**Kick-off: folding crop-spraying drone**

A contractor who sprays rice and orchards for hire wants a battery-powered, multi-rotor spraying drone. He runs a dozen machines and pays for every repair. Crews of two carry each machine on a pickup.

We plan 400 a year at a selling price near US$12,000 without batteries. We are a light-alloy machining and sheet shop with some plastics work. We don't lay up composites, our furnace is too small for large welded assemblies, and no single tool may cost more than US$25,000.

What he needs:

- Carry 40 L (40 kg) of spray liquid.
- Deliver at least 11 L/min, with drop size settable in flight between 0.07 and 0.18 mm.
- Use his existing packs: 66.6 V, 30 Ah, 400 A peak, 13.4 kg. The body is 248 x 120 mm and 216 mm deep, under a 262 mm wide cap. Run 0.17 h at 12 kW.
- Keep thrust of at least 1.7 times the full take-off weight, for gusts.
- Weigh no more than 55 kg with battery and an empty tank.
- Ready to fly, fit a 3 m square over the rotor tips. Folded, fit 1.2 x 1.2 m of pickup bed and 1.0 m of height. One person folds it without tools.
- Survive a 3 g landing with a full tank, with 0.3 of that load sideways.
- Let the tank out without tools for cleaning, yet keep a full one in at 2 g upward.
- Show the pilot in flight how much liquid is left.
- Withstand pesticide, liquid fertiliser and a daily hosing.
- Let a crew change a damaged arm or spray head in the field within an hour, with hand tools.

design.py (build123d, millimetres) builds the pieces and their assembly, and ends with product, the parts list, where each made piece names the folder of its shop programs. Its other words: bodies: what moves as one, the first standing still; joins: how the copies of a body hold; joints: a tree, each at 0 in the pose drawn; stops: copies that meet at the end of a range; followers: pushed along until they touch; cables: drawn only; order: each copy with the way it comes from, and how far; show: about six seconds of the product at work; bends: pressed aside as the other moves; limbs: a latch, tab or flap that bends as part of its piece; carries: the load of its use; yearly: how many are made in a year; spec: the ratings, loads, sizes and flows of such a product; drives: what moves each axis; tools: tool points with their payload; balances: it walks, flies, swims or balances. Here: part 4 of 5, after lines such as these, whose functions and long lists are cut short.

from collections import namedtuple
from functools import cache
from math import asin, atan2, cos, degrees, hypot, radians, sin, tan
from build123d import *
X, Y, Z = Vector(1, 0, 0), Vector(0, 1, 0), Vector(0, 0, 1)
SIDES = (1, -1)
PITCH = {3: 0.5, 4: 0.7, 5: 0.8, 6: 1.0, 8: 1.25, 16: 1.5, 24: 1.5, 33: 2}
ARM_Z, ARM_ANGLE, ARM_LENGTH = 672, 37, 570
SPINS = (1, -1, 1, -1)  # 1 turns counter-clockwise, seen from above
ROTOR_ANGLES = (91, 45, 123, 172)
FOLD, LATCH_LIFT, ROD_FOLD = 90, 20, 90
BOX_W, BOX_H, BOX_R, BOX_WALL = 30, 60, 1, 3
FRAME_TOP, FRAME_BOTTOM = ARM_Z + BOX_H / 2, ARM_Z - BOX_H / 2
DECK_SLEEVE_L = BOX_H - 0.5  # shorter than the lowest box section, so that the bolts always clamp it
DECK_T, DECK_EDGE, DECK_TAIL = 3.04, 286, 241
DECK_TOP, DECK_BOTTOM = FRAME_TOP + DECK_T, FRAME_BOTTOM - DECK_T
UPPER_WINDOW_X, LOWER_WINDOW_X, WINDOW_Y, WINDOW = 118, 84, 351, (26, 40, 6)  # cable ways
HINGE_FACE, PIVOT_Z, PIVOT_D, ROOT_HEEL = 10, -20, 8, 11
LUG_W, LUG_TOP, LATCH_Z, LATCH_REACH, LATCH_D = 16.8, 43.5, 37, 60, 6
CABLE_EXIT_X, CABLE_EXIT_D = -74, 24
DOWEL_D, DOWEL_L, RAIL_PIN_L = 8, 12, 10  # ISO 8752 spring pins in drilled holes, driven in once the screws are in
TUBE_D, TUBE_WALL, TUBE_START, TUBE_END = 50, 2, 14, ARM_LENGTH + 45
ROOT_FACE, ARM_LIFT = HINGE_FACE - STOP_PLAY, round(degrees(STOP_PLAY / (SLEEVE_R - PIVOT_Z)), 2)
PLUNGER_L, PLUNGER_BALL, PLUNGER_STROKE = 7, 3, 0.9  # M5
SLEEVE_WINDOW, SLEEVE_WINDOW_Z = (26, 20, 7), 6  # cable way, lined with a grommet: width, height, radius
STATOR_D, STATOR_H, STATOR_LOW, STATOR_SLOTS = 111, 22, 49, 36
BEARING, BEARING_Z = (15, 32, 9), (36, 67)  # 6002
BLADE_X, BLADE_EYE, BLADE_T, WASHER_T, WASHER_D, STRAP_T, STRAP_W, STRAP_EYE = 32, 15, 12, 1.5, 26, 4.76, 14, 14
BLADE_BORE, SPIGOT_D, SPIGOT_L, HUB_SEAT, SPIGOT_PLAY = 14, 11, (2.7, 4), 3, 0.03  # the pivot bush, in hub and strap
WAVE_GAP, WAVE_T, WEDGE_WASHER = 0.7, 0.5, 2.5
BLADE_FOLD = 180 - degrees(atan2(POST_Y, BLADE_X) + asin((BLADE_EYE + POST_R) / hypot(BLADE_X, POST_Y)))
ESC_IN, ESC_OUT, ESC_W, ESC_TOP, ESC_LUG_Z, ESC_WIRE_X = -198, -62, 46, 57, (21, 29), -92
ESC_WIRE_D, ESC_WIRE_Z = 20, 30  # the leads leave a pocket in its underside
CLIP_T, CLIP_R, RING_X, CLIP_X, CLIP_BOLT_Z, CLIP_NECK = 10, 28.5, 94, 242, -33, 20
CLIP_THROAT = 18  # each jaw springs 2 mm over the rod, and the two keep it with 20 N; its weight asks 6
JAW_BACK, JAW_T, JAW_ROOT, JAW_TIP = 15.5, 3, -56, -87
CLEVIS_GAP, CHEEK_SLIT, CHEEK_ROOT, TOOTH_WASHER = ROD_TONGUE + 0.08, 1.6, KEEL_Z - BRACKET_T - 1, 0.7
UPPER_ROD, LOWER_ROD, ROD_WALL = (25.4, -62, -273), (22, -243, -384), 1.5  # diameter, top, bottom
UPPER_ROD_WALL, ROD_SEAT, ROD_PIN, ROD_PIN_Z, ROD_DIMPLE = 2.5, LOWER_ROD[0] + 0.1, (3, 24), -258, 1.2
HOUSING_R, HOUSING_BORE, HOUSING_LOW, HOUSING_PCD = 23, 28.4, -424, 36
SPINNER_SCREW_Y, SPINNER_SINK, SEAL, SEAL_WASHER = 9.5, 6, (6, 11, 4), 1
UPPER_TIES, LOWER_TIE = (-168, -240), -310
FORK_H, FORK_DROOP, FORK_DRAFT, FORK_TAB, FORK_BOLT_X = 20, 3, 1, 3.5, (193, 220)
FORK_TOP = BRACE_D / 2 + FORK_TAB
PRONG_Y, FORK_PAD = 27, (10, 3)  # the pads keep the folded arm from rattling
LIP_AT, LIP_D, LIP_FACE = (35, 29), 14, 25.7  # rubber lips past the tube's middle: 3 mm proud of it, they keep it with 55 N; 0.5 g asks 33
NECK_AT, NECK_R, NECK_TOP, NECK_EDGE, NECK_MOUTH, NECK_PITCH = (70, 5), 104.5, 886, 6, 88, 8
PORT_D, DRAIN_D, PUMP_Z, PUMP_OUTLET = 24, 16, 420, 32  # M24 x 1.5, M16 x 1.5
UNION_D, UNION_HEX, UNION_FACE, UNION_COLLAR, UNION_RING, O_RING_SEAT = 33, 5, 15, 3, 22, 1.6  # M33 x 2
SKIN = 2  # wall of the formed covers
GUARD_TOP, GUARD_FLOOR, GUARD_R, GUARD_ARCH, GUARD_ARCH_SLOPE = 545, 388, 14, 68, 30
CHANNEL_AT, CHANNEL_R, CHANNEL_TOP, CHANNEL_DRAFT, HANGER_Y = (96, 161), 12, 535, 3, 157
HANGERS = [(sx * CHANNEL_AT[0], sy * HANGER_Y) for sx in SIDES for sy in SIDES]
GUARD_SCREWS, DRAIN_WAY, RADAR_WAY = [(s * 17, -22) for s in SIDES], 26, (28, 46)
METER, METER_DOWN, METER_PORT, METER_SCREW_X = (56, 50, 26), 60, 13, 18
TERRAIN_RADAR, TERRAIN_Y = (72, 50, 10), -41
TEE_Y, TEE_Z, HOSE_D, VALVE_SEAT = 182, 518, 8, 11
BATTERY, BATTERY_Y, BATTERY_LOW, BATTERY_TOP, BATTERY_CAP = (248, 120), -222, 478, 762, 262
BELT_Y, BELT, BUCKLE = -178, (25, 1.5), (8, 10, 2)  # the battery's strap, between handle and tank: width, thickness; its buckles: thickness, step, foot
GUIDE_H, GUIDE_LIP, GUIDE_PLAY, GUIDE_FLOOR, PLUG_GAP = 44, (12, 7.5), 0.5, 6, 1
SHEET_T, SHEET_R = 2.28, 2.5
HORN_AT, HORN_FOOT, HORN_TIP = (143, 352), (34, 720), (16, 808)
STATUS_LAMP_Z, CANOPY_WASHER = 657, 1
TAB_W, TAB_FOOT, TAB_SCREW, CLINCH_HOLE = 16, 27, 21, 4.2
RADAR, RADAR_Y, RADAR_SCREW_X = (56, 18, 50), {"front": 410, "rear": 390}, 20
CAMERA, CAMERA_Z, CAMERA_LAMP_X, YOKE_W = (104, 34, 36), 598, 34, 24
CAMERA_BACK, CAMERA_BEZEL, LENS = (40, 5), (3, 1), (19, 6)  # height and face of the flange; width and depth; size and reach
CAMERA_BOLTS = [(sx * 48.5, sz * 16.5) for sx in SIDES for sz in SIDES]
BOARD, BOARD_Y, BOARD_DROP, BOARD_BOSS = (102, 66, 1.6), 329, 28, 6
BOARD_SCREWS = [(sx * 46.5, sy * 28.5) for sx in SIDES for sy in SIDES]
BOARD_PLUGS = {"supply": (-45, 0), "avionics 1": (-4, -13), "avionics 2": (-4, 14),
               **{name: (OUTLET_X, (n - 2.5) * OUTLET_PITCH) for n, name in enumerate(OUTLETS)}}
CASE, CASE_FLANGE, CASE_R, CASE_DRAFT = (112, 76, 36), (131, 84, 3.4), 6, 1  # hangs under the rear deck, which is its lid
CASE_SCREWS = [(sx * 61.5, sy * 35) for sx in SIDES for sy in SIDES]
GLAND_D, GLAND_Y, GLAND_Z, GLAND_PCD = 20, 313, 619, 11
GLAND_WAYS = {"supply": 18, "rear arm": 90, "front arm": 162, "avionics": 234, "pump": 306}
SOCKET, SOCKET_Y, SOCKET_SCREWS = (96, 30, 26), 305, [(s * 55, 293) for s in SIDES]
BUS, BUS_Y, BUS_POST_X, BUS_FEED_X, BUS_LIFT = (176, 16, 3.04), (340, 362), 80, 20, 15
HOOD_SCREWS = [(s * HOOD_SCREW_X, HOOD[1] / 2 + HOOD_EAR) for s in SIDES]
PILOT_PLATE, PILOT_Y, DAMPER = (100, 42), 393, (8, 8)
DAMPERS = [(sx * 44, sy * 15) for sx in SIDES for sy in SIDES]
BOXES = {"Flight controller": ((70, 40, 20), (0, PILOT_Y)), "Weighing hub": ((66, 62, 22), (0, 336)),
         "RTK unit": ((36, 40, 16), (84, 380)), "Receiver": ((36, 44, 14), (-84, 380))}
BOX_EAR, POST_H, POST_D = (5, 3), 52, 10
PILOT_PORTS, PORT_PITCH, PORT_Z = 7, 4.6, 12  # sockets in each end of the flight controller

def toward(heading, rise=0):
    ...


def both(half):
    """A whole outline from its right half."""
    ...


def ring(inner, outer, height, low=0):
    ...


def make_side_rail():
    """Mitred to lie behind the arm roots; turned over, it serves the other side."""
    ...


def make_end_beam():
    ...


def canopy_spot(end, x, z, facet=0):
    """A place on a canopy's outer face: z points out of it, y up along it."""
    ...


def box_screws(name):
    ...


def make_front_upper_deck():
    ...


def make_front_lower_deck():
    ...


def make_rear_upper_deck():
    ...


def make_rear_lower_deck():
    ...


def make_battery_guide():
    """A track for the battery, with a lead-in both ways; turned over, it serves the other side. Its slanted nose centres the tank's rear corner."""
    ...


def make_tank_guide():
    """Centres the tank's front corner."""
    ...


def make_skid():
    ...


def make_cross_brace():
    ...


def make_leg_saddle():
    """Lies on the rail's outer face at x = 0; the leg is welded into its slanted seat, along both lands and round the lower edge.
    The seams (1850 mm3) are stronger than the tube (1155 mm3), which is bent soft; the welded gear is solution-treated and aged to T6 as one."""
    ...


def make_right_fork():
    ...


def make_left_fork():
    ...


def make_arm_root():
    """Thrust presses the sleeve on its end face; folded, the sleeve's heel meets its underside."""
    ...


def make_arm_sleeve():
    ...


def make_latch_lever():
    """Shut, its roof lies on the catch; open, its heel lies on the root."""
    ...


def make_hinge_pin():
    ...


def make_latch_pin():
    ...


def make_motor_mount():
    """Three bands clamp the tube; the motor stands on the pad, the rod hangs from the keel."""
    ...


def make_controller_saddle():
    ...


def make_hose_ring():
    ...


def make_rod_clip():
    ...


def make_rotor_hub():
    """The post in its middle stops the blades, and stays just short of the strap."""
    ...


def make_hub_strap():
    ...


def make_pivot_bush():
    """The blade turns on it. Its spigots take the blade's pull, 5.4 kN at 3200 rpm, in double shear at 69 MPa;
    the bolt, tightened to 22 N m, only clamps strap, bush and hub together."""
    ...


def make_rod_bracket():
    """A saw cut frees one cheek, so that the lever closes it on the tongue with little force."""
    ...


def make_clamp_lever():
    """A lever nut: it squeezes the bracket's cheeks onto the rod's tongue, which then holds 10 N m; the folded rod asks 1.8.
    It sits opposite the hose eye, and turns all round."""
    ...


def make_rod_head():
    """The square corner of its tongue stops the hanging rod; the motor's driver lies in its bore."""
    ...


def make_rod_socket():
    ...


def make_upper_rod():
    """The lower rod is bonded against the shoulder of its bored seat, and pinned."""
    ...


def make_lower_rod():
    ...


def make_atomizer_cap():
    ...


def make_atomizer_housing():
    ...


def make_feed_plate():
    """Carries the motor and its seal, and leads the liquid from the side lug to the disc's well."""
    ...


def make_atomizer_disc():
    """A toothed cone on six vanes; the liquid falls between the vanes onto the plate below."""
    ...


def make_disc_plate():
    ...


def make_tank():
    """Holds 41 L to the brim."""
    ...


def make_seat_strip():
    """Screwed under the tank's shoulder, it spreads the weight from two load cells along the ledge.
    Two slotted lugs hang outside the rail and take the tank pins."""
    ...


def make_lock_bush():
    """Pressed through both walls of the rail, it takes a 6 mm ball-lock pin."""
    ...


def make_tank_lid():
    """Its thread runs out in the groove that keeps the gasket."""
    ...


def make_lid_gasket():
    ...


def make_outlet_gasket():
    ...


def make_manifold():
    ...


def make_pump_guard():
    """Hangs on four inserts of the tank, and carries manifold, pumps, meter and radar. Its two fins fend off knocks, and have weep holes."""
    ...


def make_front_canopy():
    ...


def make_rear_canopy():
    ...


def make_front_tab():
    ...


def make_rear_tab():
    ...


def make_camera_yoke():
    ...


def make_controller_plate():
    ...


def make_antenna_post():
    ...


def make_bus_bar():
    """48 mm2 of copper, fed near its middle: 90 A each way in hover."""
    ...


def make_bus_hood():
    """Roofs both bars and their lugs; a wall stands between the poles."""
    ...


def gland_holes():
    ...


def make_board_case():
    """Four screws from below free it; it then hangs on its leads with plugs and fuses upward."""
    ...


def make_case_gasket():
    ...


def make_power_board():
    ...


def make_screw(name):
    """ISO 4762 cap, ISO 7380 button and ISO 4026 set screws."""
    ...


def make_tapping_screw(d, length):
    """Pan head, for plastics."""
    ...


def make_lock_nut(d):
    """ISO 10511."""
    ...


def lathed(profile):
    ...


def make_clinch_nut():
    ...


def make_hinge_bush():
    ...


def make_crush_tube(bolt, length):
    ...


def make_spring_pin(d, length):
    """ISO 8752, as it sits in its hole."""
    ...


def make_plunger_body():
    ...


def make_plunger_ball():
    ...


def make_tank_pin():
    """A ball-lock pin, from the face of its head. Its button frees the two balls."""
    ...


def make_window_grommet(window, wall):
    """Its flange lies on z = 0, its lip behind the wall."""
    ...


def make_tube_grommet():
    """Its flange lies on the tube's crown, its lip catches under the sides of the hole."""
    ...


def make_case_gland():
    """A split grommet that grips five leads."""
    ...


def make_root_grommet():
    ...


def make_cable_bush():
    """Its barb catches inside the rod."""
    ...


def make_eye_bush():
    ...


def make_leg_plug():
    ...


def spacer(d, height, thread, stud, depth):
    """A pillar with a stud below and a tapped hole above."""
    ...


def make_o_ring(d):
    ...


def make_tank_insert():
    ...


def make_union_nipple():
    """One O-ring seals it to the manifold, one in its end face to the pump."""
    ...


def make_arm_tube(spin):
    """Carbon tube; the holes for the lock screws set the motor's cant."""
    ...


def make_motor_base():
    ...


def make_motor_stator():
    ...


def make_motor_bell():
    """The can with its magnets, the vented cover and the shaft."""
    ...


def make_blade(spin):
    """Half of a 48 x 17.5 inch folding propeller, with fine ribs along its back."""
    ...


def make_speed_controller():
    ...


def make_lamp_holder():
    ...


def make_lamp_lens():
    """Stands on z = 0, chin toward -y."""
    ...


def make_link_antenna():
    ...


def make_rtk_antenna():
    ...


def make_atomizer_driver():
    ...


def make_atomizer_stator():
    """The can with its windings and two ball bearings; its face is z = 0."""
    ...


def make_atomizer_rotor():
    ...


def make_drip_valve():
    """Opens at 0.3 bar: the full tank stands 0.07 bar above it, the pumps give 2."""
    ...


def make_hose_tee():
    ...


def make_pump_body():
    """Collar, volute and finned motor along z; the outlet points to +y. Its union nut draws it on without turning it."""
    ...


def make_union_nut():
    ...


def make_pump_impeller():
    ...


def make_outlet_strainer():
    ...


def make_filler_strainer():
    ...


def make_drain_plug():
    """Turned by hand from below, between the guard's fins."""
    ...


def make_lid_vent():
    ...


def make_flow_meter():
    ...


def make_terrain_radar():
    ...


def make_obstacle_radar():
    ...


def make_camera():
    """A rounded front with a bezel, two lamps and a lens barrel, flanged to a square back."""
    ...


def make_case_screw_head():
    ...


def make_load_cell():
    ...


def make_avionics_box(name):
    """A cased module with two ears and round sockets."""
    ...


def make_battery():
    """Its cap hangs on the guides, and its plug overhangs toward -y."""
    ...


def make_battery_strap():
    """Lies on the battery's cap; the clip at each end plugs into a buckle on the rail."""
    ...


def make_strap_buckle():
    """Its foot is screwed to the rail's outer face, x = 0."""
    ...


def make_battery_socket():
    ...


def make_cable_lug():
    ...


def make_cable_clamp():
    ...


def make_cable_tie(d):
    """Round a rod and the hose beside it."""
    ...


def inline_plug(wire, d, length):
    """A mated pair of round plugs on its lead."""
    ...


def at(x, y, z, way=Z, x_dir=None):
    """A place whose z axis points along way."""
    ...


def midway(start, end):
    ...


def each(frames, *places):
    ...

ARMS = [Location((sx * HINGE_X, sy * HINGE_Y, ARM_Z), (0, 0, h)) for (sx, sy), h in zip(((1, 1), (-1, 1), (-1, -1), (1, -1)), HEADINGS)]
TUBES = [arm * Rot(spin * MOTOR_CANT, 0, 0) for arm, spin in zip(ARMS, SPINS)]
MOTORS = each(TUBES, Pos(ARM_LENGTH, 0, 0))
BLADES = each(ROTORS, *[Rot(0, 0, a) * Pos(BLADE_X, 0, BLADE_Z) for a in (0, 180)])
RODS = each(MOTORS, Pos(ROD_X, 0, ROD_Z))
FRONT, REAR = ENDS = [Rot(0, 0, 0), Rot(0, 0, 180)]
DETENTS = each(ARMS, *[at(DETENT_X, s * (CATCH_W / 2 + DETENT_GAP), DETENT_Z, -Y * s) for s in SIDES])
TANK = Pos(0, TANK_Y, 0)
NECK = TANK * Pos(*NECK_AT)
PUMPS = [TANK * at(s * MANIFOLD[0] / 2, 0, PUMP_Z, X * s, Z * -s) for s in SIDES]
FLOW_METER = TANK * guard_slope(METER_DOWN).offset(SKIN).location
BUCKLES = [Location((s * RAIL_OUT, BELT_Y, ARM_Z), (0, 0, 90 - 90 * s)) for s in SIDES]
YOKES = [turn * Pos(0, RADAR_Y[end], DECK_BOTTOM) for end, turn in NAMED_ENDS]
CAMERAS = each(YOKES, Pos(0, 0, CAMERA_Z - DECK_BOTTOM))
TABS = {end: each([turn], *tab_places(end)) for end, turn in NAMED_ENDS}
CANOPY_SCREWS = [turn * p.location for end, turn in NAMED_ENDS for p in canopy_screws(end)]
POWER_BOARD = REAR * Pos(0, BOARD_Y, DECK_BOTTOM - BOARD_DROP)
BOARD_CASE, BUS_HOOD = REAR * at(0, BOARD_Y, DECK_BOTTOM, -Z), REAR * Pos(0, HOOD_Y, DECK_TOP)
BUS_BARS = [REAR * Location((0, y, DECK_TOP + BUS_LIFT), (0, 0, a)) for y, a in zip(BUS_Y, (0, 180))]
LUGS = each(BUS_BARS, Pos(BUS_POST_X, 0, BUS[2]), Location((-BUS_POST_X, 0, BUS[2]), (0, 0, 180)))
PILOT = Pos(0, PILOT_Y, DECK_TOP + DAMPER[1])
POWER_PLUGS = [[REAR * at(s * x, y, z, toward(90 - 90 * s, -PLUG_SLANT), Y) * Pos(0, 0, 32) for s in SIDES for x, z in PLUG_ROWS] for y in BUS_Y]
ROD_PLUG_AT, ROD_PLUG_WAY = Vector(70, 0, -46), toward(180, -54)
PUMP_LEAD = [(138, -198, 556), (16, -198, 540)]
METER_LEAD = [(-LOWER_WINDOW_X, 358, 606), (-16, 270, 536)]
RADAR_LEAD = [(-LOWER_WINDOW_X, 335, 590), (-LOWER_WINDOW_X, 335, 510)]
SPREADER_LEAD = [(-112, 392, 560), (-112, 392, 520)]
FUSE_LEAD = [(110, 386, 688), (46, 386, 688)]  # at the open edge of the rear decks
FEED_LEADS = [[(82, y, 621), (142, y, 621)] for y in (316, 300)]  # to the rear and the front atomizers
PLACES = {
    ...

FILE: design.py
    "Hanger screw": [TANK * at(x, y, CHANNEL_TOP, -Z) for x, y in HANGERS],
    "Flow meter": [FLOW_METER],
    "Flow meter screw": each([FLOW_METER], *[at(s * METER_SCREW_X, 0, -SKIN, -Z) for s in SIDES]),
    "Terrain radar": [TANK * Pos(0, 0, GUARD_FLOOR)],
    "Guard screw": [TANK * at(x, y, GUARD_FLOOR - TERRAIN_RADAR[2] + 4, -Z) for x, y in GUARD_SCREWS],
    "Hose tee": [TANK * turn * Pos(0, TEE_Y, TEE_Z) for turn in ENDS],
    "Battery": [Pos(0, BATTERY_Y, BATTERY_LOW)],
    "Battery strap": [Pos(0, BELT_Y, BATTERY_TOP)],
    "Strap buckle": BUCKLES,
    "Strap screw": each(BUCKLES, at(BUCKLE[2], 0, 0, X)),
    "Battery socket": [REAR * Pos(0, 0, DECK_TOP)],
    "Battery socket screw": each([REAR], *[at(x, y, DECK_TOP + 5) for x, y in SOCKET_SCREWS]),
    "Bus insulator": each(BUS_BARS, *[Pos(s * BUS_POST_X, 0, -BUS_LIFT) for s in SIDES]),
    "Insulator nut": each(BUS_BARS, *[at(s * BUS_POST_X, 0, -BUS_LIFT - DECK_T, -Z) for s in SIDES]),
    "Bus bar": BUS_BARS,
    "Cable lug": LUGS,
    "Bus screw": each(LUGS, Pos(0, 0, 1.5)) + each(BUS_BARS, Pos(BUS_FEED_X, 0, BUS[2])),
    "Bus hood": [BUS_HOOD],
    "Hood screw": each([BUS_HOOD], *[Pos(x, y, SKIN) for x, y in HOOD_SCREWS]),
    "Board case": [BOARD_CASE],
    "Case gland": [BOARD_CASE * at(*hole.at, -hole.way, -Y * s) for hole, s in zip(gland_holes(), SIDES)],
    "Case gasket": [BOARD_CASE],
    "Case screw": each([BOARD_CASE], *[Pos(x, y, CASE_FLANGE[2]) for x, y in CASE_SCREWS]),
    "Power board": [POWER_BOARD],
    "Board screw": each([POWER_BOARD], *[Pos(x, y, BOARD[2]) for x, y in BOARD_SCREWS]),
    "Damper": each([PILOT], *[Pos(x, y, -DAMPER[1]) for x, y in DAMPERS]),
    "Controller plate": [PILOT],
    "Damper screw": each([PILOT], *[Pos(x, y, DECK_T) for x, y in DAMPERS]),
    "Flight controller": [PILOT * Pos(0, 0, DECK_T)],
    **{name: [Pos(*BOXES[name][1], DECK_TOP)] for name in list(BOXES)[1:]},
    "Module screw": [Pos(x, y, BOX_EAR[1] + DECK_TOP + (DAMPER[1] + DECK_T) * (name == "Flight controller")) for name in BOXES for x, y in box_screws(name)],
    "Antenna post": [Pos(x, y, DECK_TOP) for x, y in both([HORN_AT])],
    "Post screw": [at(x, y, FRAME_TOP, -Z) for x, y in both([HORN_AT])],
    "RTK antenna": [Pos(x, y, DECK_TOP + POST_H) for x, y in both([HORN_AT])],
    "Obstacle radar": each(YOKES, Pos(0, 0, DECK_T)),
    "Camera yoke": YOKES,
    "Radar screw": each(YOKES, *[at(s * RADAR_SCREW_X, 0, -SHEET_T, -Z) for s in SIDES]),
    "Camera": CAMERAS,
    "Camera lamp": each(CAMERAS, *[at(s * CAMERA_LAMP_X, CAMERA[1] / 2 - 2, 0, Y) for s in SIDES]),

    "Camera bolt": each(CAMERAS, *[at(x, CAMERA_BACK[1], z, Y) for x, z in CAMERA_BOLTS]),
    "Camera screw": each(CAMERAS, *[at(s * (CAMERA[0] / 2 + SHEET_T), 0, 0, X * s) for s in SIDES]),
    "Front tab": TABS["front"],
    "Rear tab": TABS["rear"],
    "Tab screw": each(TABS["front"] + TABS["rear"], Pos(-TAB_SCREW, 0, SHEET_T)),
    "Clinch nut": each(CANOPY_SCREWS, at(0, 0, -SKIN - SHEET_T, -Z)),
    "Front canopy": [FRONT],
    "Rear canopy": [REAR],
    "Canopy washer": CANOPY_SCREWS,
    "Canopy screw": each(CANOPY_SCREWS, Pos(0, 0, 0.85 * CANOPY_WASHER)),
    "Orange plug": POWER_PLUGS[0],
    "White plug": POWER_PLUGS[1],
    "Atomizer plug": [place * at(*(ROD_PLUG_AT - Y * 12 * spin), ROD_PLUG_WAY, Y) for place, spin in zip(RODS, SPINS)],
    "Feed lead plug": [REAR * midway(*[(s * x, y, z) for x, y, z in lead]) for s in SIDES for lead in FEED_LEADS],
    "Feed fuse": [REAR * midway(*FUSE_LEAD)],
    "Pump plug": [TANK * midway(*[(s * x, y, z) for x, y, z in PUMP_LEAD]) for s in SIDES],
    "Meter plug": [midway(*METER_LEAD)],
    "Radar plug": [midway(*RADAR_LEAD)],
    "Spreader plug": [midway(*SPREADER_LEAD)],
    "Upper tie": each(RODS, *[Pos(0, 0, z) for z in UPPER_TIES]),
    "Lower tie": each(RODS, Pos(0, 0, LOWER_TIE)),
    "Status lamp": [REAR * canopy_spot("rear", 0, STATUS_LAMP_Z).location],
}


def copies(name, piece):
    return [place * piece for place in PLACES[name]]


if __name__ == "__main__":
    assembly = Compound(children=[
        *copies("Skid", make_skid()),  # Skid
        *copies("Cross brace", make_cross_brace()),  # Cross brace
        *copies("Leg saddle", make_leg_saddle()),  # Leg saddle
        *copies("Leg plug", make_leg_plug()),  # Leg plug
        *copies("Right fork", make_right_fork()),  # Right fork
        *copies("Left fork", make_left_fork()),  # Left fork
        *copies("Fork pad", ring(0, FORK_PAD[0] / 2, FORK_PAD[1], -FORK_PAD[1])),  # Fork pad
        *copies("Fork lip", ring(0, LIP_D / 2, FORK_H)),  # Fork lip
        *copies("Fork sleeve", make_crush_tube(4, 2 * FORK_TOP)),  # Fork sleeve
        *copies("Fork bolt", make_screw("ISO7380 M4x35")),  # Fork bolt
        *copies("Fork nut", make_lock_nut(4)),  # Fork nut
        *copies("Side rail", make_side_rail()),  # Side rail
        *copies("Lock bush", make_lock_bush()),  # Lock bush
        *copies("Leg sleeve", make_crush_tube(5, BOX_W - BOX_WALL + GUIDE_FLOOR)),  # Leg sleeve
        *copies("Battery guide", make_battery_guide()),  # Battery guide
        *copies("Tank guide", make_tank_guide()),  # Tank guide
        *copies("Leg bolt", make_screw("ISO7380 M5x50")),  # Leg bolt
        *copies("Leg nut", make_lock_nut(5)),  # Leg nut
        *copies("Guide bolt", make_screw("ISO7380 M5x45")),  # Guide bolt
        *copies("Guide nut", make_lock_nut(5)),  # Guide nut
        *copies("End beam", make_end_beam()),  # End beam
        *copies("Front lower deck", make_front_lower_deck()),  # Front lower deck
        *copies("Rear lower deck", make_rear_lower_deck()),  # Rear lower deck
        *copies("Front upper deck", make_front_upper_deck()),  # Front upper deck
        *copies("Rear upper deck", make_rear_upper_deck()),  # Rear upper deck
        *copies("Window grommet", make_window_grommet(WINDOW, DECK_T)),  # Window grommet
        *copies("Deck sleeve", make_crush_tube(6, DECK_SLEEVE_L)),  # Deck sleeve
        *copies("Deck bolt", make_screw("ISO4762 M6x75")),  # Deck bolt
        *copies("Deck nut", make_lock_nut(6)),  # Deck nut
        *copies("Arm root", make_arm_root()),  # Arm root
        *copies("Top dowel", make_spring_pin(DOWEL_D, DOWEL_L)),  # Top dowel
        *copies("Bottom dowel", make_spring_pin(DOWEL_D, DOWEL_L)),  # Bottom dowel
        *copies("Rail pin", make_spring_pin(DOWEL_D, RAIL_PIN_L)),  # Rail pin
        *copies("Root grommet", make_root_grommet()),  # Root grommet
        *copies("Root top screw", make_screw("ISO7380 M6x12")),  # Root top screw
        *copies("Root bottom screw", make_screw("ISO7380 M6x12")),  # Root bottom screw
        *copies("Arm sleeve", make_arm_sleeve()),  # Arm sleeve
        *copies("Sleeve grommet", make_window_grommet(SLEEVE_WINDOW, TUBE_START - HINGE_FACE)),  # Sleeve grommet
        *copies("Hinge bush", make_hinge_bush()),  # Hinge bush
        *copies("Hinge pin", make_hinge_pin()),  # Hinge pin
        *copies("Hinge pin screw", make_screw("ISO7380 M5x8")),  # Hinge pin screw
        *copies("Plunger body", make_plunger_body()),  # Plunger body
        *copies("Plunger ball", make_plunger_ball()),  # Plunger ball
        *copies("Latch lever", make_latch_lever()),  # Latch lever
        *copies("Latch pin", make_latch_pin()),  # Latch pin
        *copies("Latch pin screw", make_screw("ISO7380 M4x6")),  # Latch pin screw
        *copies("Wave washer", ring(3.2, 6, WAVE_T)),  # Wave washer
        *copies("CCW arm tube", make_arm_tube(1)),  # CCW arm tube
        *copies("CW arm tube", make_arm_tube(-1)),  # CW arm tube
        *copies("Sleeve clamp screw", make_screw("ISO4762 M4x16")),  # Sleeve clamp screw
        *copies("Sleeve lock screw", make_screw("ISO4762 M4x6")),  # Sleeve lock screw
        *copies("Hose ring", make_hose_ring()),  # Hose ring
        *copies("Rod clip", make_rod_clip()),  # Rod clip
        *copies("Clip bolt", make_screw("ISO4762 M3x25")),  # Clip bolt
        *copies("Clip nut", make_lock_nut(3)),  # Clip nut
        *copies("Motor mount", make_motor_mount()),  # Motor mount
        *copies("Mount clamp screw", make_screw("ISO4762 M4x16")),  # Mount clamp screw
        *copies("Mount lock screw", make_screw("ISO7380 M4x6")),  # Mount lock screw
        *copies("Motor base", make_motor_base()),  # Motor base
        *copies("Motor stator", make_motor_stator()),  # Motor stator
        *copies("Motor bearing outer ring", ring(10.25, BEARING[1] / 2, BEARING[2])),  # Motor bearing outer ring
        *copies("Motor bearing inner ring", ring(BEARING[0] / 2, 10.2, BEARING[2])),  # Motor bearing inner ring
        *copies("Motor bell", make_motor_bell()),  # Motor bell
        *copies("Motor screw", make_screw("ISO4762 M4x12")),  # Motor screw
        *copies("Tube grommet", make_tube_grommet()),  # Tube grommet
        *copies("Speed controller", make_speed_controller()),  # Speed controller
        *copies("Controller saddle", make_controller_saddle()),  # Controller saddle
        *copies("Saddle screw", make_screw("ISO4762 M4x16")),  # Saddle screw
        *copies("Lamp holder", make_lamp_holder()),  # Lamp holder
        *copies("Red lens", make_lamp_lens()),  # Red lens
        *copies("Green lens", make_lamp_lens()),  # Green lens
        *copies("Lamp screw", make_screw("ISO7380 M3x5")),  # Lamp screw
        *copies("Link antenna", make_link_antenna()),  # Link antenna
        *copies("Rotor hub", make_rotor_hub()),  # Rotor hub
        *copies("Hub screw", make_screw("ISO4762 M4x16")),  # Hub screw
        *copies("Pivot bush", make_pivot_bush()),  # Pivot bush
        *copies("Lower blade washer", ring(BLADE_BORE / 2 + 0.1, WASHER_D / 2, WASHER_T)),  # Lower blade washer
        *copies("CCW blade", make_blade(1)),  # CCW blade
        *copies("CW blade", make_blade(-1)),  # CW blade
        *copies("Upper blade washer", ring(BLADE_BORE / 2 + 0.1, WASHER_D / 2, WASHER_T)),  # Upper blade washer
        *copies("Blade spring", ring(7.5, 14, WAVE_T)),  # Blade spring
        *copies("Hub strap", make_hub_strap()),  # Hub strap
        *copies("Wedge washer", ring(4.35, 6.75, WEDGE_WASHER)),  # Wedge washer
        *copies("Blade bolt", make_screw("ISO7380 M8x35")),  # Blade bolt
        *copies("Rod bracket", make_rod_bracket()),  # Rod bracket
        *copies("Bracket screw", make_screw("ISO4762 M5x16")),  # Bracket screw
        *copies("Eye bush", make_eye_bush()),  # Eye bush
        *copies("Tooth washer", ring(3.2, 5.5, TOOTH_WASHER)),  # Tooth washer
        *copies("Rod bolt", make_screw("ISO4762 M6x40")),  # Rod bolt
        *copies("Clamp lever", make_clamp_lever()),  # Clamp lever
        *copies("Rod head", make_rod_head()),  # Rod head
        *copies("Atomizer driver", make_atomizer_driver()),  # Atomizer driver
        *copies("Rod socket", make_rod_socket()),  # Rod socket
        *copies("Flange screw", make_screw("ISO4762 M3x30")),  # Flange screw
        *copies("Socket set screw", make_screw("ISO4026 M5x10")),  # Socket set screw
        *copies("Cable bush", make_cable_bush()),  # Cable bush
        *copies("Upper rod", make_upper_rod()),  # Upper rod
        *copies("Lower rod", make_lower_rod()),  # Lower rod
        *copies("Rod pin", make_spring_pin(*ROD_PIN)),  # Rod pin
        *copies("Atomizer cap", make_atomizer_cap()),  # Atomizer cap
        *copies("Cap set screw", make_screw("ISO4026 M3x5")),  # Cap set screw
        *copies("Atomizer housing", make_atomizer_housing()),  # Atomizer housing
        *copies("Housing screw", make_screw("ISO4762 M3x50")),  # Housing screw
        *copies("Feed plate", make_feed_plate()),  # Feed plate
        *copies("Feed plug", make_screw("ISO4026 M4x4")),  # Feed plug
        *copies("Drip valve", make_drip_valve()),  # Drip valve
        *copies("Shaft seal", ring(SEAL[0] / 2 - 0.2, SEAL[1] / 2 + 0.1, SEAL[2])),  # Shaft seal
        *copies("Atomizer stator", make_atomizer_stator()),  # Atomizer stator
        *copies("Atomizer rotor", make_atomizer_rotor()),  # Atomizer rotor
        *copies("Sealing washer", ring(1.55, 3, SEAL_WASHER)),  # Sealing washer
        *copies("Atomizer motor screw", make_screw("ISO4762 M3x12")),  # Atomizer motor screw
        *copies("Atomizer disc", make_atomizer_disc()),  # Atomizer disc
        *copies("Disc plate", make_disc_plate()),  # Disc plate
        *copies("Disc screw", make_tapping_screw(2.2, 4.5)),  # Disc screw
        *copies("Disc nut", make_lock_nut(4)),  # Disc nut
        *copies("Load cell", make_load_cell()),  # Load cell
        *copies("Load cell screw", make_screw("ISO4762 M3x10")),  # Load cell screw
        *copies("Cable clamp", make_cable_clamp()),  # Cable clamp
        *copies("Cable clamp screw", make_screw("ISO7380 M3x6")),  # Cable clamp screw
        *copies("Tank", make_tank()),  # Tank
        *copies("Tank insert", make_tank_insert()),  # Tank insert
        *copies("Seat strip", make_seat_strip()),  # Seat strip
        *copies("Strip screw", make_screw("ISO7380 M4x10")),  # Strip screw
        *copies("Tank pin", make_tank_pin()),  # Tank pin
        *copies("Tank lid", make_tank_lid()),  # Tank lid
        *copies("Lid gasket", make_lid_gasket()),  # Lid gasket
        *copies("Lid vent", make_lid_vent()),  # Lid vent
        *copies("Filler strainer", make_filler_strainer()),  # Filler strainer
        *copies("Outlet strainer", make_outlet_strainer()),  # Outlet strainer
        *copies("Outlet gasket", make_outlet_gasket()),  # Outlet gasket
        *copies("Manifold", make_manifold()),  # Manifold
        *copies("Drain plug", make_drain_plug()),  # Drain plug
        *copies("Drain O-ring", make_o_ring(DRAIN_D)),  # Drain O-ring
        *copies("Union nipple", make_union_nipple()),  # Union nipple
        *copies("Union O-ring", make_o_ring(UNION_RING)),  # Union O-ring
        *copies("Union nut", make_union_nut()),  # Union nut
        *copies("Pump body", make_pump_body()),  # Pump body
        *copies("Pump impeller", make_pump_impeller()),  # Pump impeller
        *copies("Pump O-ring", make_o_ring(PORT_D)),  # Pump O-ring
        *copies("Pump guard", make_pump_guard()),  # Pump guard
        *copies("Hanger screw", make_screw("ISO7380 M4x10")),  # Hanger screw
        *copies("Flow meter", make_flow_meter()),  # Flow meter
        *copies("Flow meter screw", make_screw("ISO7380 M4x8")),  # Flow meter screw
        *copies("Terrain radar", make_terrain_radar()),  # Terrain radar
        *copies("Guard screw", make_screw("ISO4762 M4x16")),  # Guard screw
        *copies("Hose tee", make_hose_tee()),  # Hose tee
        *copies("Battery", make_battery()),  # Battery
        *copies("Battery strap", make_battery_strap()),  # Battery strap
        *copies("Strap buckle", make_strap_buckle()),  # Strap buckle
        *copies("Strap screw", make_screw("ISO7380 M3x6")),  # Strap screw
        *copies("Battery socket", make_battery_socket()),  # Battery socket
        *copies("Battery socket screw", make_screw("ISO4762 M3x8")),  # Battery socket screw
        *copies("Bus insulator", spacer(14, BUS_LIFT, 5, 10, 9)),  # Bus insulator
        *copies("Insulator nut", make_lock_nut(5)),  # Insulator nut
        *copies("Bus bar", make_bus_bar()),  # Bus bar
        *copies("Cable lug", make_cable_lug()),  # Cable lug
        *copies("Bus screw", make_screw("ISO7380 M5x12")),  # Bus screw
        *copies("Bus hood", make_bus_hood()),  # Bus hood
        *copies("Hood screw", make_screw("ISO7380 M3x6")),  # Hood screw
        *copies("Board case", make_board_case()),  # Board case
        *copies("Case gland", make_case_gland()),  # Case gland
        *copies("Case gasket", make_case_gasket()),  # Case gasket
        *copies("Case screw", make_screw("ISO4762 M3x8")),  # Case screw
        *copies("Power board", make_power_board()),  # Power board
        *copies("Board screw", make_tapping_screw(2.9, 6.5)),  # Board screw
        *copies("Damper", spacer(*DAMPER, 3, 4, 3.5)),  # Damper
        *copies("Controller plate", make_controller_plate()),  # Controller plate
        *copies("Damper screw", make_screw("ISO7380 M3x6")),  # Damper screw
        *copies("Flight controller", make_avionics_box("Flight controller")),  # Flight controller
        *copies("Weighing hub", make_avionics_box("Weighing hub")),  # Weighing hub
        *copies("RTK unit", make_avionics_box("RTK unit")),  # RTK unit
        *copies("Receiver", make_avionics_box("Receiver")),  # Receiver
        *copies("Module screw", make_screw("ISO7380 M3x6")),  # Module screw
        *copies("Antenna post", make_antenna_post()),  # Antenna post
        *copies("Post screw", make_screw("ISO7380 M4x10")),  # Post screw
        *copies("RTK antenna", make_rtk_antenna()),  # RTK antenna
        *copies("Obstacle radar", make_obstacle_radar()),  # Obstacle radar
        *copies("Camera yoke", make_camera_yoke()),  # Camera yoke
        *copies("Radar screw", make_screw("ISO7380 M4x12")),  # Radar screw
        *copies("Camera", make_camera()),  # Camera
        *copies("Camera lamp", lathed([(0, 0), (10, 0), (10, 2), (7, 3), (0, 3)])),  # Camera lamp
        *copies("Camera bolt", make_case_screw_head()),  # Camera bolt
        *copies("Camera screw", make_screw("ISO7380 M4x8")),  # Camera screw
        *copies("Front tab", make_front_tab()),  # Front tab
        *copies("Rear tab", make_rear_tab()),  # Rear tab
        *copies("Tab screw", make_screw("ISO7380 M3x6")),  # Tab screw
        *copies("Clinch nut", make_clinch_nut()),  # Clinch nut
        *copies("Front canopy", make_front_canopy()),  # Front canopy
        *copies("Rear canopy", make_rear_canopy()),  # Rear canopy
        *copies("Canopy washer", ring(1.5, 3, CANOPY_WASHER)),  # Canopy washer
        *copies("Canopy screw", make_screw("ISO7380 M3x8")),  # Canopy screw
        *copies("Status lamp", lathed([(0, -7), (2.6, -7), (3.3, -SKIN - 0.1), (2.95, -SKIN - 0.1), (2.95, 0.15), (3.8, 0.15), (3, 1), (0, 1.5)])),  # Status lamp
        *copies("Orange plug", inline_plug(5.5, 12, 40)),  # Orange plug
        *copies("White plug", inline_plug(5.5, 12, 40)),  # White plug
        *copies("Atomizer plug", inline_plug(4, 13, 44)),  # Atomizer plug
        *copies("Feed lead plug", inline_plug(4, 13, 44)),  # Feed lead plug
        *copies("Feed fuse", inline_plug(4, 14, 34)),  # Feed fuse
        *copies("Pump plug", inline_plug(4, 13, 44)),  # Pump plug
        *copies("Meter plug", inline_plug(4, 10, 44)),  # Meter plug
        *copies("Radar plug", inline_plug(3, 10, 44)),  # Radar plug
        *copies("Spreader plug", inline_plug(4, 13, 40)),  # Spreader plug
        *copies("Upper tie", make_cable_tie(UPPER_ROD[0])),  # Upper tie
        *copies("Lower tie", make_cable_tie(LOWER_ROD[0])),  # Lower tie
    ])


# ======================================================================== Bill of materials
ALLOY, SHEET_ALLOY, ACETAL, SPRING_STEEL = "aluminium 6061-T6", "aluminium 5052-H32", "acetal (POM)", "stainless spring steel 301"
ANODISED, POWDER, STAINLESS = "black anodised", "black paint", "stainless steel"
BLACK, YELLOW, CARBON, BLADE_GREY = "black plastic", "#fcd800 plastic", "#26272a plastic", "#39414f plastic"
CARBON_TUBE = "roll-wrapped carbon fibre tube 50 x 46, cut to 601, ends ground to 50 h8, drilled"
MOTOR = "outrunner brushless motor 11122, 60 rpm/V, 66.6 V, 3 kW rated, 7 kW peak, IPX6"
ATOMIZER_MOTOR = "sealed brushless motor 2831, 66.6 V 100 W"
PUMP = "brushless pump motor with impeller, volute, union nut and CAN driver, 66.6 V 120 W, 6.5 L/min at 2 bar"
ARM_LAMP = "arm-end LED lamp 12 V 1 W for 50 mm tube, with brass inserts and two membrane glands"
PLUNGER = "short spring plunger with ball M5 x 7, 12 to 20 N, with locking patch"
BLADE_WASHER = "polymer thrust washer 14 x 26 x 1.5"
ROUND_PLUG = "in-line screw-lock connector pair M8, 4 A"
POWER_PLUG = "sealed in-line screw-lock connector pair M12, 2 + 2 poles, 250 V 8 A"
FPV_CAMERA = "720p camera with twin LED lamps, 12 V 4 W"


def made(folder, material, finish):
    return {"folder": folder, "material": material, "finish": finish}


def standard(name):
    # Screws in tapped metal are set with thread locker, the pin screws with the strong grade, the feed plugs with sealant;
    return {"bought": name, "finish": STAINLESS}


def bought(name, finish, material, grams, threads=None):
    return {"bought": name, "finish": finish, "material": material, "grams": grams, **({"threads": threads} if threads else {})}


def tapped(d, mouths, way, depth, pitch=None):
    return [{"male": False, "d": d, "pitch": pitch or PITCH[d], "from": list(p), "to": list(Vector(p) + way * depth)} for p in mouths]


def stud(d, length, pitch=None, start=0):
    return [{"male": True, "d": d, "pitch": pitch or PITCH[d], "from": [0, 0, start], "to": [0, 0, start + length]}]


# ======================================================================== Bodies and joints
LIMBS = (1, 2, 3, 4)


def point(place, x=0, y=0, z=0):
    return [round(v, 3) for v in (place * Pos(x, y, z)).position]


def way(place, direction):
    return [round(v, 6) for v in (place * Pos(direction)).position - place.position]


def share(k, parts, *names):
    """The copies of these pieces that belong to arm, end or side number k."""
    return [f"{name}-{n + 1}" for name in names for n in range((k - 1) * len(PLACES[name]) // parts, k * len(PLACES[name]) // parts)]


def place_of(copy):
    name, _, number = copy.rpartition("-")
    return PLACES[name][int(number) - 1]


def arm_tube(k):
    return f"{'CCW' if k % 2 else 'CW'} arm tube-{(k + 1) // 2}"


def blade(k, side):
    return f"{'CCW' if k % 2 else 'CW'} blade-{(k - 1) // 2 * 2 + 'ab'.index(side) + 1}"


def arm_lamp(k):
    return [f"Lamp holder-{k}", f"Red lens-{k}" if k < 3 else f"Green lens-{k - 2}"]


def antenna(k):
    return [f"Link antenna-{(k + 1) // 2}"] * (k % 2)


def hinge(name, on, moves, place, axis, **more):
    return {"name": name, "type": "hinge", "on": on, "moves": moves, "at": point(place), "axis": way(place, axis), **more}


def parked(k):
    """Joint values with the hub across the arm, both blades along it and the rod in its clip."""
    return {f"rotor {k}": 90 - ROTOR_ANGLES[k - 1], f"blade fold {k}a": 90, f"blade fold {k}b": -90, f"rod fold {k}": ROD_FOLD}


BODIES, JOINTS, STOPS, DRIVES, JOINS, FOLLOWERS, CLIP_JAWS = {"frame": []}, [], [], [], [], [], []
for k in LIMBS:
    arm, cross_pin = ARMS[k - 1], f"Latch pin-{2 * k}"
    BODIES[f"latch {k}"] = [f"Latch lever-{k}", cross_pin, f"Latch pin screw-{2 * k}", *share(k, 4, "Plunger body")]
    BODIES[f"arm {k}"] = [arm_tube(k), *arm_lamp(k), *antenna(k), *share(
        k, 4, "Arm sleeve", "Sleeve grommet", "Hinge bush", "Sleeve clamp screw", "Sleeve lock screw", "Hose ring", "Rod clip",
        "Clip bolt", "Clip nut", "Motor mount", "Tube grommet",
        "Mount clamp screw", "Mount lock screw", "Motor base", "Motor stator", "Motor bearing outer ring", "Motor screw", "Speed controller",
        "Controller saddle", "Saddle screw", "Lamp screw", "Rod bracket", "Bracket screw", "Eye bush", "Tooth washer", "Rod bolt", "Clamp lever")]
    BODIES[f"rotor {k}"] = share(k, 4, "Motor bell", "Motor bearing inner ring", "Rotor hub", "Hub screw", "Pivot bush", "Lower blade washer",
                                 "Upper blade washer", "Blade spring", "Hub strap", "Wedge washer", "Blade bolt")
    BODIES[f"rod {k}"] = share(k, 4, "Rod head", "Atomizer driver", "Rod socket", "Flange screw", "Socket set screw", "Cable bush", "Upper rod", "Lower rod",
                               "Rod pin", "Atomizer cap", "Cap set screw", "Atomizer housing", "Housing screw", "Feed plate", "Feed plug", "Drip valve",
                               "Shaft seal", "Atomizer stator", "Sealing washer", "Atomizer motor screw", "Atomizer plug", "Upper tie", "Lower tie")
    BODIES[f"disc {k}"] = share(k, 4, "Atomizer rotor", "Atomizer disc", "Disc plate", "Disc screw", "Disc nut")
    JOINTS += [hinge(f"latch {k}", "frame", f"latch {k}", arm * Pos(0, 0, LATCH_Z), -Y, range=[0, LATCH_LIFT],
                     holds_by=[f"Plunger ball-{2 * k - 1}", f"Arm sleeve-{k}"]),  # shut; open, it stays up by its wave washers
               hinge(f"arm fold {k}", "frame", f"arm {k}", arm * Pos(0, 0, PIVOT_Z), Y, range=[-ARM_LIFT, FOLD],
                     after={f"latch {k}": LATCH_LIFT, **parked(k)}, holds_by=[cross_pin, f"Arm sleeve-{k}"]),
               hinge(f"rotor {k}", f"arm {k}", f"rotor {k}", MOTORS[k - 1] * Pos(0, 0, STATOR_LOW), Z),
               hinge(f"rod fold {k}", f"arm {k}", f"rod {k}", RODS[k - 1], Y, range=[0, ROD_FOLD], holds_by=[f"Rod bracket-{k}", f"Rod head-{k}"]),
               hinge(f"atomizer {k}", f"rod {k}", f"disc {k}", RODS[k - 1] * Pos(0, 0, HOUSING_LOW), Z)]
    STOPS += [{"joint": f"latch {k}", "at": 0, "between": [f"Latch lever-{k}", f"Arm sleeve-{k}"]},
              {"joint": f"latch {k}", "at": LATCH_LIFT, "between": [f"Latch lever-{k}", f"Arm root-{k}"]},
              *[{"joint": f"arm fold {k}", "at": angle, "between": [f"Arm sleeve-{k}", f"Arm root-{k}"]} for angle in (-ARM_LIFT, FOLD)],
              {"joint": f"rod fold {k}", "at": 0, "between": [f"Rod head-{k}", f"Rod bracket-{k}"]},
              {"joint": f"rod fold {k}", "at": ROD_FOLD, "between": [f"Lower rod-{k}", f"Rod clip-{k}"]}]
    for n, name in zip((2 * k - 1, 2 * k), (f"detent {k}", f"far detent {k}")):
        BODIES[name] = [f"Plunger ball-{n}"]
        JOINTS.append({"name": name, "type": "slide", "on": f"latch {k}", "moves": name, "at": point(DETENTS[n - 1]),
                       "axis": way(DETENTS[n - 1], Z), "range": [-PLUNGER_STROKE, 0]})
        FOLLOWERS.append({"joint": name, "between": [f"Plunger ball-{n}", f"Arm sleeve-{k}"], "toward": 1})
    for s, name in zip(SIDES, (f"clip jaw {k}a", f"clip jaw {k}b")):
        clip, inner, outer = PLACES["Rod clip"][k - 1], s * (CLIP_THROAT / 2 - 0.2), s * CLIP_R
        CLIP_JAWS.append({"name": name, "of": f"Rod clip-{k}", "box": [[min(inner, outer), JAW_TIP - 1, -1], [max(inner, outer), JAW_ROOT, CLIP_T + 1]],
                          "at": point(clip, s * (JAW_BACK - JAW_T / 2), JAW_ROOT, CLIP_T / 2), "axis": way(clip, Z * s), "range": [0, 6]})
        FOLLOWERS.append({"joint": name, "between": [name, f"Lower rod-{k}"], "toward": -1})
    for n, side in zip((2 * k - 1, 2 * k), "ab"):
        limit = round(BLADE_FOLD, 1)
        BODIES[f"blade {k}{side}"] = [blade(k, side)]
        JOINTS.append(hinge(f"blade fold {k}{side}", f"rotor {k}", f"blade {k}{side}", BLADES[n - 1], Z, range=[-limit, limit],
                            holds_by=[f"Upper blade washer-{n}", blade(k, side)]))
        STOPS += [{"joint": f"blade fold {k}{side}", "at": s * limit, "between": [blade(k, side), f"Rotor hub-{k}"]} for s in SIDES]
    # At 88 kg a rotor asks 11 N m in hover. A disc asks 0.06 N m for 3.25 L/min at 4700 rpm (0.2 mm drops), or for 1 L/min at 15000 rpm (0.06 mm).
    DRIVES += [{"joint": f"rotor {k}", "by": [f"Motor stator-{k}", f"Motor bell-{k}"], "rated": 11, "peak": 21, "speed": 3200 * 6},
               {"joint": f"atomizer {k}", "by": [f"Atomizer stator-{k}", f"Atomizer rotor-{k}"], "rated": 0.06, "peak": 0.15, "speed": 15000 * 6}]
    JOINS += [[f"{clamp}-{k}", arm_tube(k), "clamp"] for clamp in ("Arm sleeve", "Motor mount", "Hose ring", "Rod clip", "Controller saddle")]
    JOINS += [[bush, f"Arm sleeve-{k}", "press"] for bush in share(k, 4, "Hinge bush")] + [[f"Cable bush-{k}", f"Rod socket-{k}", "press"]]
    JOINS += [[piece, f"Arm root-{k}", "press"] for piece in share(k, 4, "Top dowel", "Bottom dowel", "Root grommet")]
    JOINS += [[f"Eye bush-{k}", f"Rod bracket-{k}", "snap"], [f"Atomizer driver-{k}", f"Rod head-{k}", "glue"]]
    JOINS += [[f"Sleeve grommet-{k}", f"Arm sleeve-{k}", "snap"], [f"Tube grommet-{k}", arm_tube(k), "snap"]]
    JOINS += [[f"Upper rod-{k}", f"Rod socket-{k}", "glue"], [f"Lower rod-{k}", f"Atomizer cap-{k}", "glue"]]  # and pinned by the set screws
    JOINS.append([f"Rod pin-{k}", f"Lower rod-{k}", "press"])
    JOINS += [[tie, f"Upper rod-{k}", "tie"] for tie in share(k, 4, "Upper tie")] + [[f"Lower tie-{k}", f"Lower rod-{k}", "tie"]]
    JOINS += [[pad, f"{'Right' if k % 2 else 'Left'} fork-{(k + 1) // 2}", "glue"] for pad in share(k, 4, "Fork pad", "Fork lip")]
    JOINS.append([*arm_lamp(k), "glue"])  # by the lamp's maker
    JOINS += [[f"Lower rod-{k}", f"Upper rod-{k}", "glue"], [f"Leg plug-{k}", f"Skid-{(k + 1) // 2}", "press"],
              [f"Leg saddle-{k}", f"Skid-{2 - k % 2}", "weld"], [f"Cross brace-{(k + 1) // 2}", f"Skid-{2 - k % 2}", "weld"]]  # TIG, with filler 4643, which hardens with the tubes
for k in (1, 2):
    BODIES[f"impeller {k}"] = [f"Pump impeller-{k}"]
    JOINTS.append(hinge(f"pump {k}", "frame", f"impeller {k}", PUMPS[k - 1] * Pos(0, 0, 2 * PUMP_OUTLET), Z))
    DRIVES.append({"joint": f"pump {k}", "by": [f"Pump body-{k}", f"Pump impeller-{k}"], "rated": 0.1, "peak": 0.25, "speed": 9000 * 6})
BODIES["lid"] = ["Tank lid-1", "Lid gasket-1", "Lid vent-1"]
BODIES["battery"] = ["Battery-1"]
BODIES["strap"] = ["Battery strap-1"]

JOINTS += [{"name": "lid", "type": "screw", "on": "frame", "moves": "lid", "at": point(NECK, z=NECK_TOP), "axis": [0, 0, 1],
            "pitch": NECK_PITCH, "range": [0, 600], "comes_out": True},
           {"name": "battery strap", "type": "slide", "on": "frame", "moves": "strap", "at": [0, BELT_Y, BATTERY_TOP], "axis": [0, 0, 1],
            "range": [0, 340], "comes_out": True, "holds_by": ["Battery strap-1", "Strap buckle-1"]},
           {"name": "battery", "type": "slide", "on": "frame", "moves": "battery", "at": [0, BATTERY_Y, ARM_Z], "axis": [0, 0, 1],
            "range": [0, 300], "comes_out": True, "after": {"battery strap": 340}, "holds_by": ["Battery strap-1", "Battery-1"]}]
STOPS.append({"joint": "battery strap", "at": 0, "between": ["Battery strap-1", "Strap buckle-1"]})
STOPS.append({"joint": "battery", "at": 0, "between": ["Battery-1", "Battery guide-1"]})
JOINS += [[f"Seat strip-{2 - k % 2}", f"Load cell-{k}", "rests"] for k in LIMBS]
JOINS += [[f"Lock bush-{k}", f"Side rail-{(k + 1) // 2}", "press"] for k in LIMBS]
JOINS += [[f"Tank pin-{k}", f"Lock bush-{k}", "snap"] for k in LIMBS]  # its balls spring out behind the bush's step
JOINS += [[insert, "Tank-1", "press"] for insert in share(1, 1, "Tank insert")]
JOINS += [[f"Clinch nut-{k}", tab, "press"] for k, tab in zip(LIMBS, share(1, 1, "Front tab", "Rear tab"))]
JOINS += [[grommet, f"{which} deck-1", "snap"] for k, which in enumerate(("Front upper", "Front lower", "Rear upper", "Rear lower"), 1)
          for grommet in share(k, 4, "Window grommet")]
JOINS += [[f"Rail pin-{n}", f"Side rail-{1 if place.position.X > 0 else 2}", "press"] for n, place in enumerate(PLACES["Rail pin"], 1)]
JOINS += [[gland, "Board case-1", "snap"] for gland in share(1, 1, "Case gland")] + [["Case gasket-1", "Board case-1", "glue"]]
JOINS += [["Lid gasket-1", "Tank lid-1", "snap"], ["Lid vent-1", "Tank lid-1", "snap"], ["Status lamp-1", "Rear canopy-1", "snap"]]


# ======================================================================== Order of assembly
def put(names, direction=Z, travel=80):
    """Steps for copies that come from a direction of their own; those that share it go in together."""
    steps = {}
    for copy in names:
        steps.setdefault(tuple(way(place_of(copy), direction)), []).append(copy)
    return [{"put": together, "from": list(side), "travel": travel} for side, together in steps.items()]


def every(name, direction=Z, travel=80):
    return put(share(1, 1, name), direction, travel)


def group(name, first, steps, place, direction, travel, **more):
    return [{"group": name, "steps": [{"put": [first]}] + steps}, {"put": ["@" + name], "from": way(place, direction), "travel": travel, **more}]


def end_steps(k):
    """A lower deck with its roots, radar, camera and canopy tabs."""
    def add_on(name, direction=Z, travel=80):
        return put(share(k, 2, name), direction, travel)

    end = ("Front", "Rear")[k - 1]
    steps = add_on("Arm root", Z, 40) + add_on("Root bottom screw") + add_on("Bottom dowel", -Z, 20) + add_on("Root grommet")
    for n, nut in enumerate(share(k, 2, "Clinch nut"), 1):
        steps += group(f"{end} tab {n}", f"{end} tab-{n}", put([nut], Z, 30), FRONT, Z, 70)
    steps += add_on("Tab screw") + add_on("Obstacle radar") + add_on("Camera yoke", -Z) + add_on("Radar screw")
    steps += [{"put": share(k, 2, "Camera", "Camera lamp", "Camera bolt"), "from": [0, 0, -1], "travel": 60}] + add_on("Camera screw")
    return group(f"{end} end", f"{end} lower deck-1", steps, ENDS[k - 1], Y, 200)


def arm_steps(k):
    def add_on(name, direction=Z, travel=80):
        return put(share(k, 4, name), direction, travel)

    arm, motor, rod_place, spin = ARMS[k - 1], MOTORS[k - 1], RODS[k - 1], SPINS[k - 1]
    pivot_pin, cross_pin, pivot_screw, cross_screw = share(k, 4, "Latch pin", "Latch pin screw")
    bench = (add_on("Hinge bush", Z, 30) + add_on("Sleeve grommet") + put([arm_tube(k)], X) + add_on("Sleeve lock screw") + add_on("Sleeve clamp screw")
             + add_on("Hose ring", Z * spin, 540) + add_on("Rod clip", Z, 380) + add_on("Clip bolt") + add_on("Clip nut")
             + add_on("Motor mount", X, 100) + add_on("Mount lock screw") + add_on("Mount clamp screw")
             + put(share(k, 4, "Motor base", "Motor stator", "Motor bearing outer ring", "Motor bearing inner ring", "Motor bell")) + add_on("Motor screw")
             + add_on("Tube grommet") + add_on("Speed controller") + add_on("Controller saddle", -Z) + add_on("Saddle screw")
             + [{"put": arm_lamp(k), "from": way(motor, X), "travel": 40}] + add_on("Lamp screw") + add_on("Rod bracket", -Z) + add_on("Bracket screw")
             + add_on("Eye bush", Z, 20))
    atomizer = (add_on("Feed plug") + add_on("Drip valve") + add_on("Shaft seal") + put(share(k, 4, "Atomizer stator", "Atomizer rotor"))
                + add_on("Sealing washer") + add_on("Atomizer motor screw") + add_on("Atomizer housing") + add_on("Atomizer cap") + add_on("Housing screw")
                + add_on("Atomizer disc", -Z) + add_on("Disc plate", -Z) + add_on("Disc nut") + add_on("Disc screw")
                + add_on("Lower rod") + add_on("Cap set screw")
                + add_on("Upper rod") + add_on("Rod pin", -Z, 30) + add_on("Rod socket") + add_on("Socket set screw") + add_on("Cable bush")
                + group(f"rod head {k}", f"Rod head-{k}", add_on("Atomizer driver", -Z), rod_place, Z, 20) + add_on("Flange screw"))
    return (group(f"arm {k}", f"Arm sleeve-{k}", bench, arm, X, 60) + add_on("Hinge pin", Z, 62) + add_on("Hinge pin screw", Z, 15)
            + add_on("Wave washer", Z, 10)  # stuck to the lug with grease
            + group(f"latch {k}", f"Latch lever-{k}", put([cross_pin]) + put([cross_screw]), arm, Z, 40)
            + put([pivot_pin], Z, 35) + put([pivot_screw], Z, 15) + put(share(k, 4, "Plunger body", "Plunger ball"), -Z, 15)
            + group(f"rod {k}", f"Feed plate-{k}", atomizer, rod_place, -Z, 40)
            + add_on("Tooth washer", Z, 10) + add_on("Rod bolt", Z, 50) + add_on("Clamp lever", Z, 20) + put(antenna(k), -Z, 20)
            + add_on("Rotor hub") + add_on("Hub screw") + add_on("Pivot bush") + add_on("Lower blade washer") + put([blade(k, "a"), blade(k, "b")])
            + add_on("Upper blade washer") + add_on("Blade spring") + add_on("Hub strap") + add_on("Wedge washer") + add_on("Blade bolt"))


GEAR_STEPS = ([{"put": ["Skid-1"]}, {"put": share(1, 1, "Cross brace"), "from": [-1, 0, 0], "travel": 40}, {"put": ["Skid-2"], "from": [-1, 0, 0], "travel": 60}]
              + every("Leg saddle", -X, 40) + every("Leg plug") + every("Right fork", Y, 40) + every("Left fork", Y, 40)
              + every("Fork pad", -Z, 15) + every("Fork lip", -Z, 25) + every("Fork sleeve", Z, 35) + every("Fork bolt", Z, 45) + every("Fork nut", Z, 20))
RAIL_STEPS = [step for k, rail in enumerate(PLACES["Side rail"], 1) for step in group(f"rail {k}", f"Side rail-{k}", put(share(k, 2, "Lock bush"), Z, 40), rail, -X, 40)]
FRAME_STEPS = (RAIL_STEPS + every("Leg sleeve", Z, 40) + every("Battery guide", -X, 40) + every("Tank guide", -X, 40) + every("Leg bolt") + every("Leg nut", Z, 40)
               + every("Guide bolt") + every("Guide nut", Z, 20) + end_steps(1) + end_steps(2) + every("End beam") + every("Deck sleeve")
               + group("front upper deck", "Front upper deck-1", every("Antenna post") + every("Post screw"), FRONT, Z, 60)
               + group("rear upper deck", "Rear upper deck-1", every("Bus insulator") + every("Insulator nut"), REAR, Z, 60)
               + every("Deck bolt", Z, 90) + every("Deck nut", Z, 20) + every("Root top screw")
               + every("Top dowel", -Z, 20) + every("Rail pin", -Z, 20) + every("Window grommet", Z, 15)
               + every("Load cell") + every("Load cell screw") + every("Cable clamp", -Z) + every("Cable clamp screw")
               + every("Strap buckle", X, 40) + every("Strap screw", Z, 40))
ELECTRIC_STEPS = [step for name in ("Battery socket", "Battery socket screw", "Bus bar", "Cable lug", "Bus screw", "Bus hood", "Hood screw", "Damper",
                                    "Controller plate", "Damper screw", *BOXES, "Module screw", "RTK antenna") for step in every(name)]
ELECTRIC_STEPS += (group("board case", "Board case-1", every("Power board") + every("Board screw") + every("Case gland") + every("Case gasket", -Z), BOARD_CASE, Z, 70)
                   + every("Case screw") + [{"put": ["Feed fuse-1"], "from": [0, -1, 0], "travel": 60}, {"put": share(1, 1, "Feed lead plug"), "from": [0, 0, -1], "travel": 60}])
TANK_STEPS = (every("Tank insert", -Z, 20) + every("Seat strip", -Z, 20) + every("Strip screw", Z, 20)
              + [{"put": ["Outlet strainer-1"], "path": [[0, 0, 200], [*NECK_AT, 0], [0, 0, 300]]}] + every("Outlet gasket", -Z) + every("Manifold", -Z)
              + every("Pump O-ring") + every("Union nipple") + every("Union O-ring") + put(share(1, 1, "Pump body", "Pump impeller", "Union nut"))
              + group("guard", "Pump guard-1", every("Flow meter", Z, 60) + every("Flow meter screw"), TANK, -Z, 200) + every("Hanger screw")
              + every("Terrain radar", -Z) + every("Guard screw") + every("Drain O-ring") + every("Drain plug") + every("Filler strainer", Z, 100)
              + group("lid", "Tank lid-1", every("Lid gasket", -Z) + every("Lid vent"), NECK, Z, 4 * NECK_PITCH, lead=NECK_PITCH, at=point(NECK, z=NECK_TOP)))
ORDER = (GEAR_STEPS + FRAME_STEPS + ELECTRIC_STEPS + [step for k in LIMBS for step in arm_steps(k)]
         + every("Front canopy", Z, 220) + every("Rear canopy", Z, 220) + every("Canopy washer") + every("Canopy screw") + every("Status lamp")
         + group("tank", "Tank-1", TANK_STEPS, TANK, Z, 520) + every("Tank pin", Z, 40) + every("Hose tee", Y, 5)
         + every("Orange plug", Z, 10) + every("White plug", Z, 10) + every("Atomizer plug", -Z, 10)
         + put(share(1, 1, "Pump plug", "Meter plug", "Radar plug", "Spreader plug"), Z, 10)
         + [{"put": share(1, 1, "Upper tie", "Lower tie"), "in_place": "tied"}] + every("Battery", Z, 450) + every("Battery strap", Z, 60))


# ======================================================================== Cables and hoses
def route(d, finish, *legs):
    """A cable round corner points, in arcs. A leg is (body, place, points); between two bodies it hangs free."""
    through = []
    stretches = []
    for body, place, points in legs:
        if not stretches or stretches[-1][0] != body:
            stretches.append((body, []))
        stretches[-1][1].extend(Vector(point(place, *p)) for p in points)
    for body, points in stretches:
        runs = [b - a for a, b in zip(points, points[1:])]
        turns = [0] + [tan(radians(a.get_angle(b)) / 2) for a, b in zip(runs, runs[1:])] + [0]
        marks = [(points[0], runs[0].normalized())]
        for n in range(1, len(runs)):
            radius = min(runs[n - 1].length / (turns[n - 1] + turns[n] + 1e-9), runs[n].length / (turns[n] + turns[n + 1] + 1e-9), d * (8 if d == HOSE_D else 3.6))
            marks += [(points[n] + run.normalized() * side * radius * turns[n], run.normalized()) for run, side in ((runs[n - 1], -1), (runs[n], 1))]
        marks.append((points[-1], runs[-1].normalized()))
        for p, direction in marks:
            if not through or (p - Vector(through[-1][1])).length > 0.5:
                through.append([body, [round(v, 2) for v in p], [round(v, 4) for v in direction]])
    return {"d": d, "finish": finish, "through": through}


def on_frame(place, points, side=1):
    return "frame", place, [(side * x, y, z) for x, y, z in points]


def into_arm(k, lead, end):
    """Up into the root from its loop, low over the hinge pin, and along the tube in two open turns:
    they pay out 55 mm, and folding takes 33 to 49."""
    along, across, height, phase = lead
    x = CABLE_EXIT_X + along
    turns = [(90 + 30 * n, *tuple(toward(phase + 90 * n) * SLACK_R)[:2]) for n in range(9)]
    return [("frame", ARMS[k - 1], [(x, across, LOOP_Z), (x, across, height), (-40, across, height)]),
            (f"arm {k}", TUBES[k - 1], [(TUBE_START, across, height), (40, across, height), *turns, *end])]


def to_controller(along, across, height):
    x = ARM_LENGTH + ESC_WIRE_X + along
    return [(420, across, height), (x, across, height), (x, across, ESC_WIRE_Z)]


def under_rail(x, z):
    """From the end whose coordinates these are to the other."""
    return [(x, 280, 590), (x, 205, z), (x, -205, z), (x, -262, 596)]


def from_board(name, gland_way, side, shift=0, loop=()):
    """From a plug on the board out through the gland on one side of the rear end."""
    (x, y), (dy, dz, _) = BOARD_PLUGS[name], toward(GLAND_WAYS[gland_way]) * GLAND_PCD / 2
    y, top = BOARD_Y + y + shift, DECK_BOTTOM - BOARD_DROP + BOARD[2]
    return "frame", REAR, [(x, y, top), (x, y, DECK_BOTTOM - 3), *loop] + [(side * out, GLAND_Y + dy, GLAND_Z + dz) for out in (38, 70)]


def from_front_deck(y):
    """Down through the windows of both front decks."""
    return [(UPPER_WINDOW_X, y, 738), (UPPER_WINDOW_X, y, 686), (LOWER_WINDOW_X, y, 658), (LOWER_WINDOW_X, y, 606)]


def from_pilot(port):
    y, z = PILOT_Y + (port - PILOT_PORTS // 2) * PORT_PITCH, PILOT.position.Z + DECK_T + PORT_Z
    return [(BOXES["Flight controller"][0][0] / 2 - 1, y, z), (55, y, z)]


def from_receiver(y):
    return [(94, y, DECK_TOP + BOXES["Receiver"][0][2]), (94, y, 746)]


RED, DARK, CLEAR_HOSE = "#8e2a1c rubber", "black rubber", "#dfe3e2 plastic"
LOOP_Z, LAMP_WALL, SLACK_R = 570 - ARM_Z, TUBE_END, 19
LUG_END, LUG_Z = BUS_POST_X + 22, DECK_TOP + BUS_LIFT + BUS[2] + 5
CABLES = []
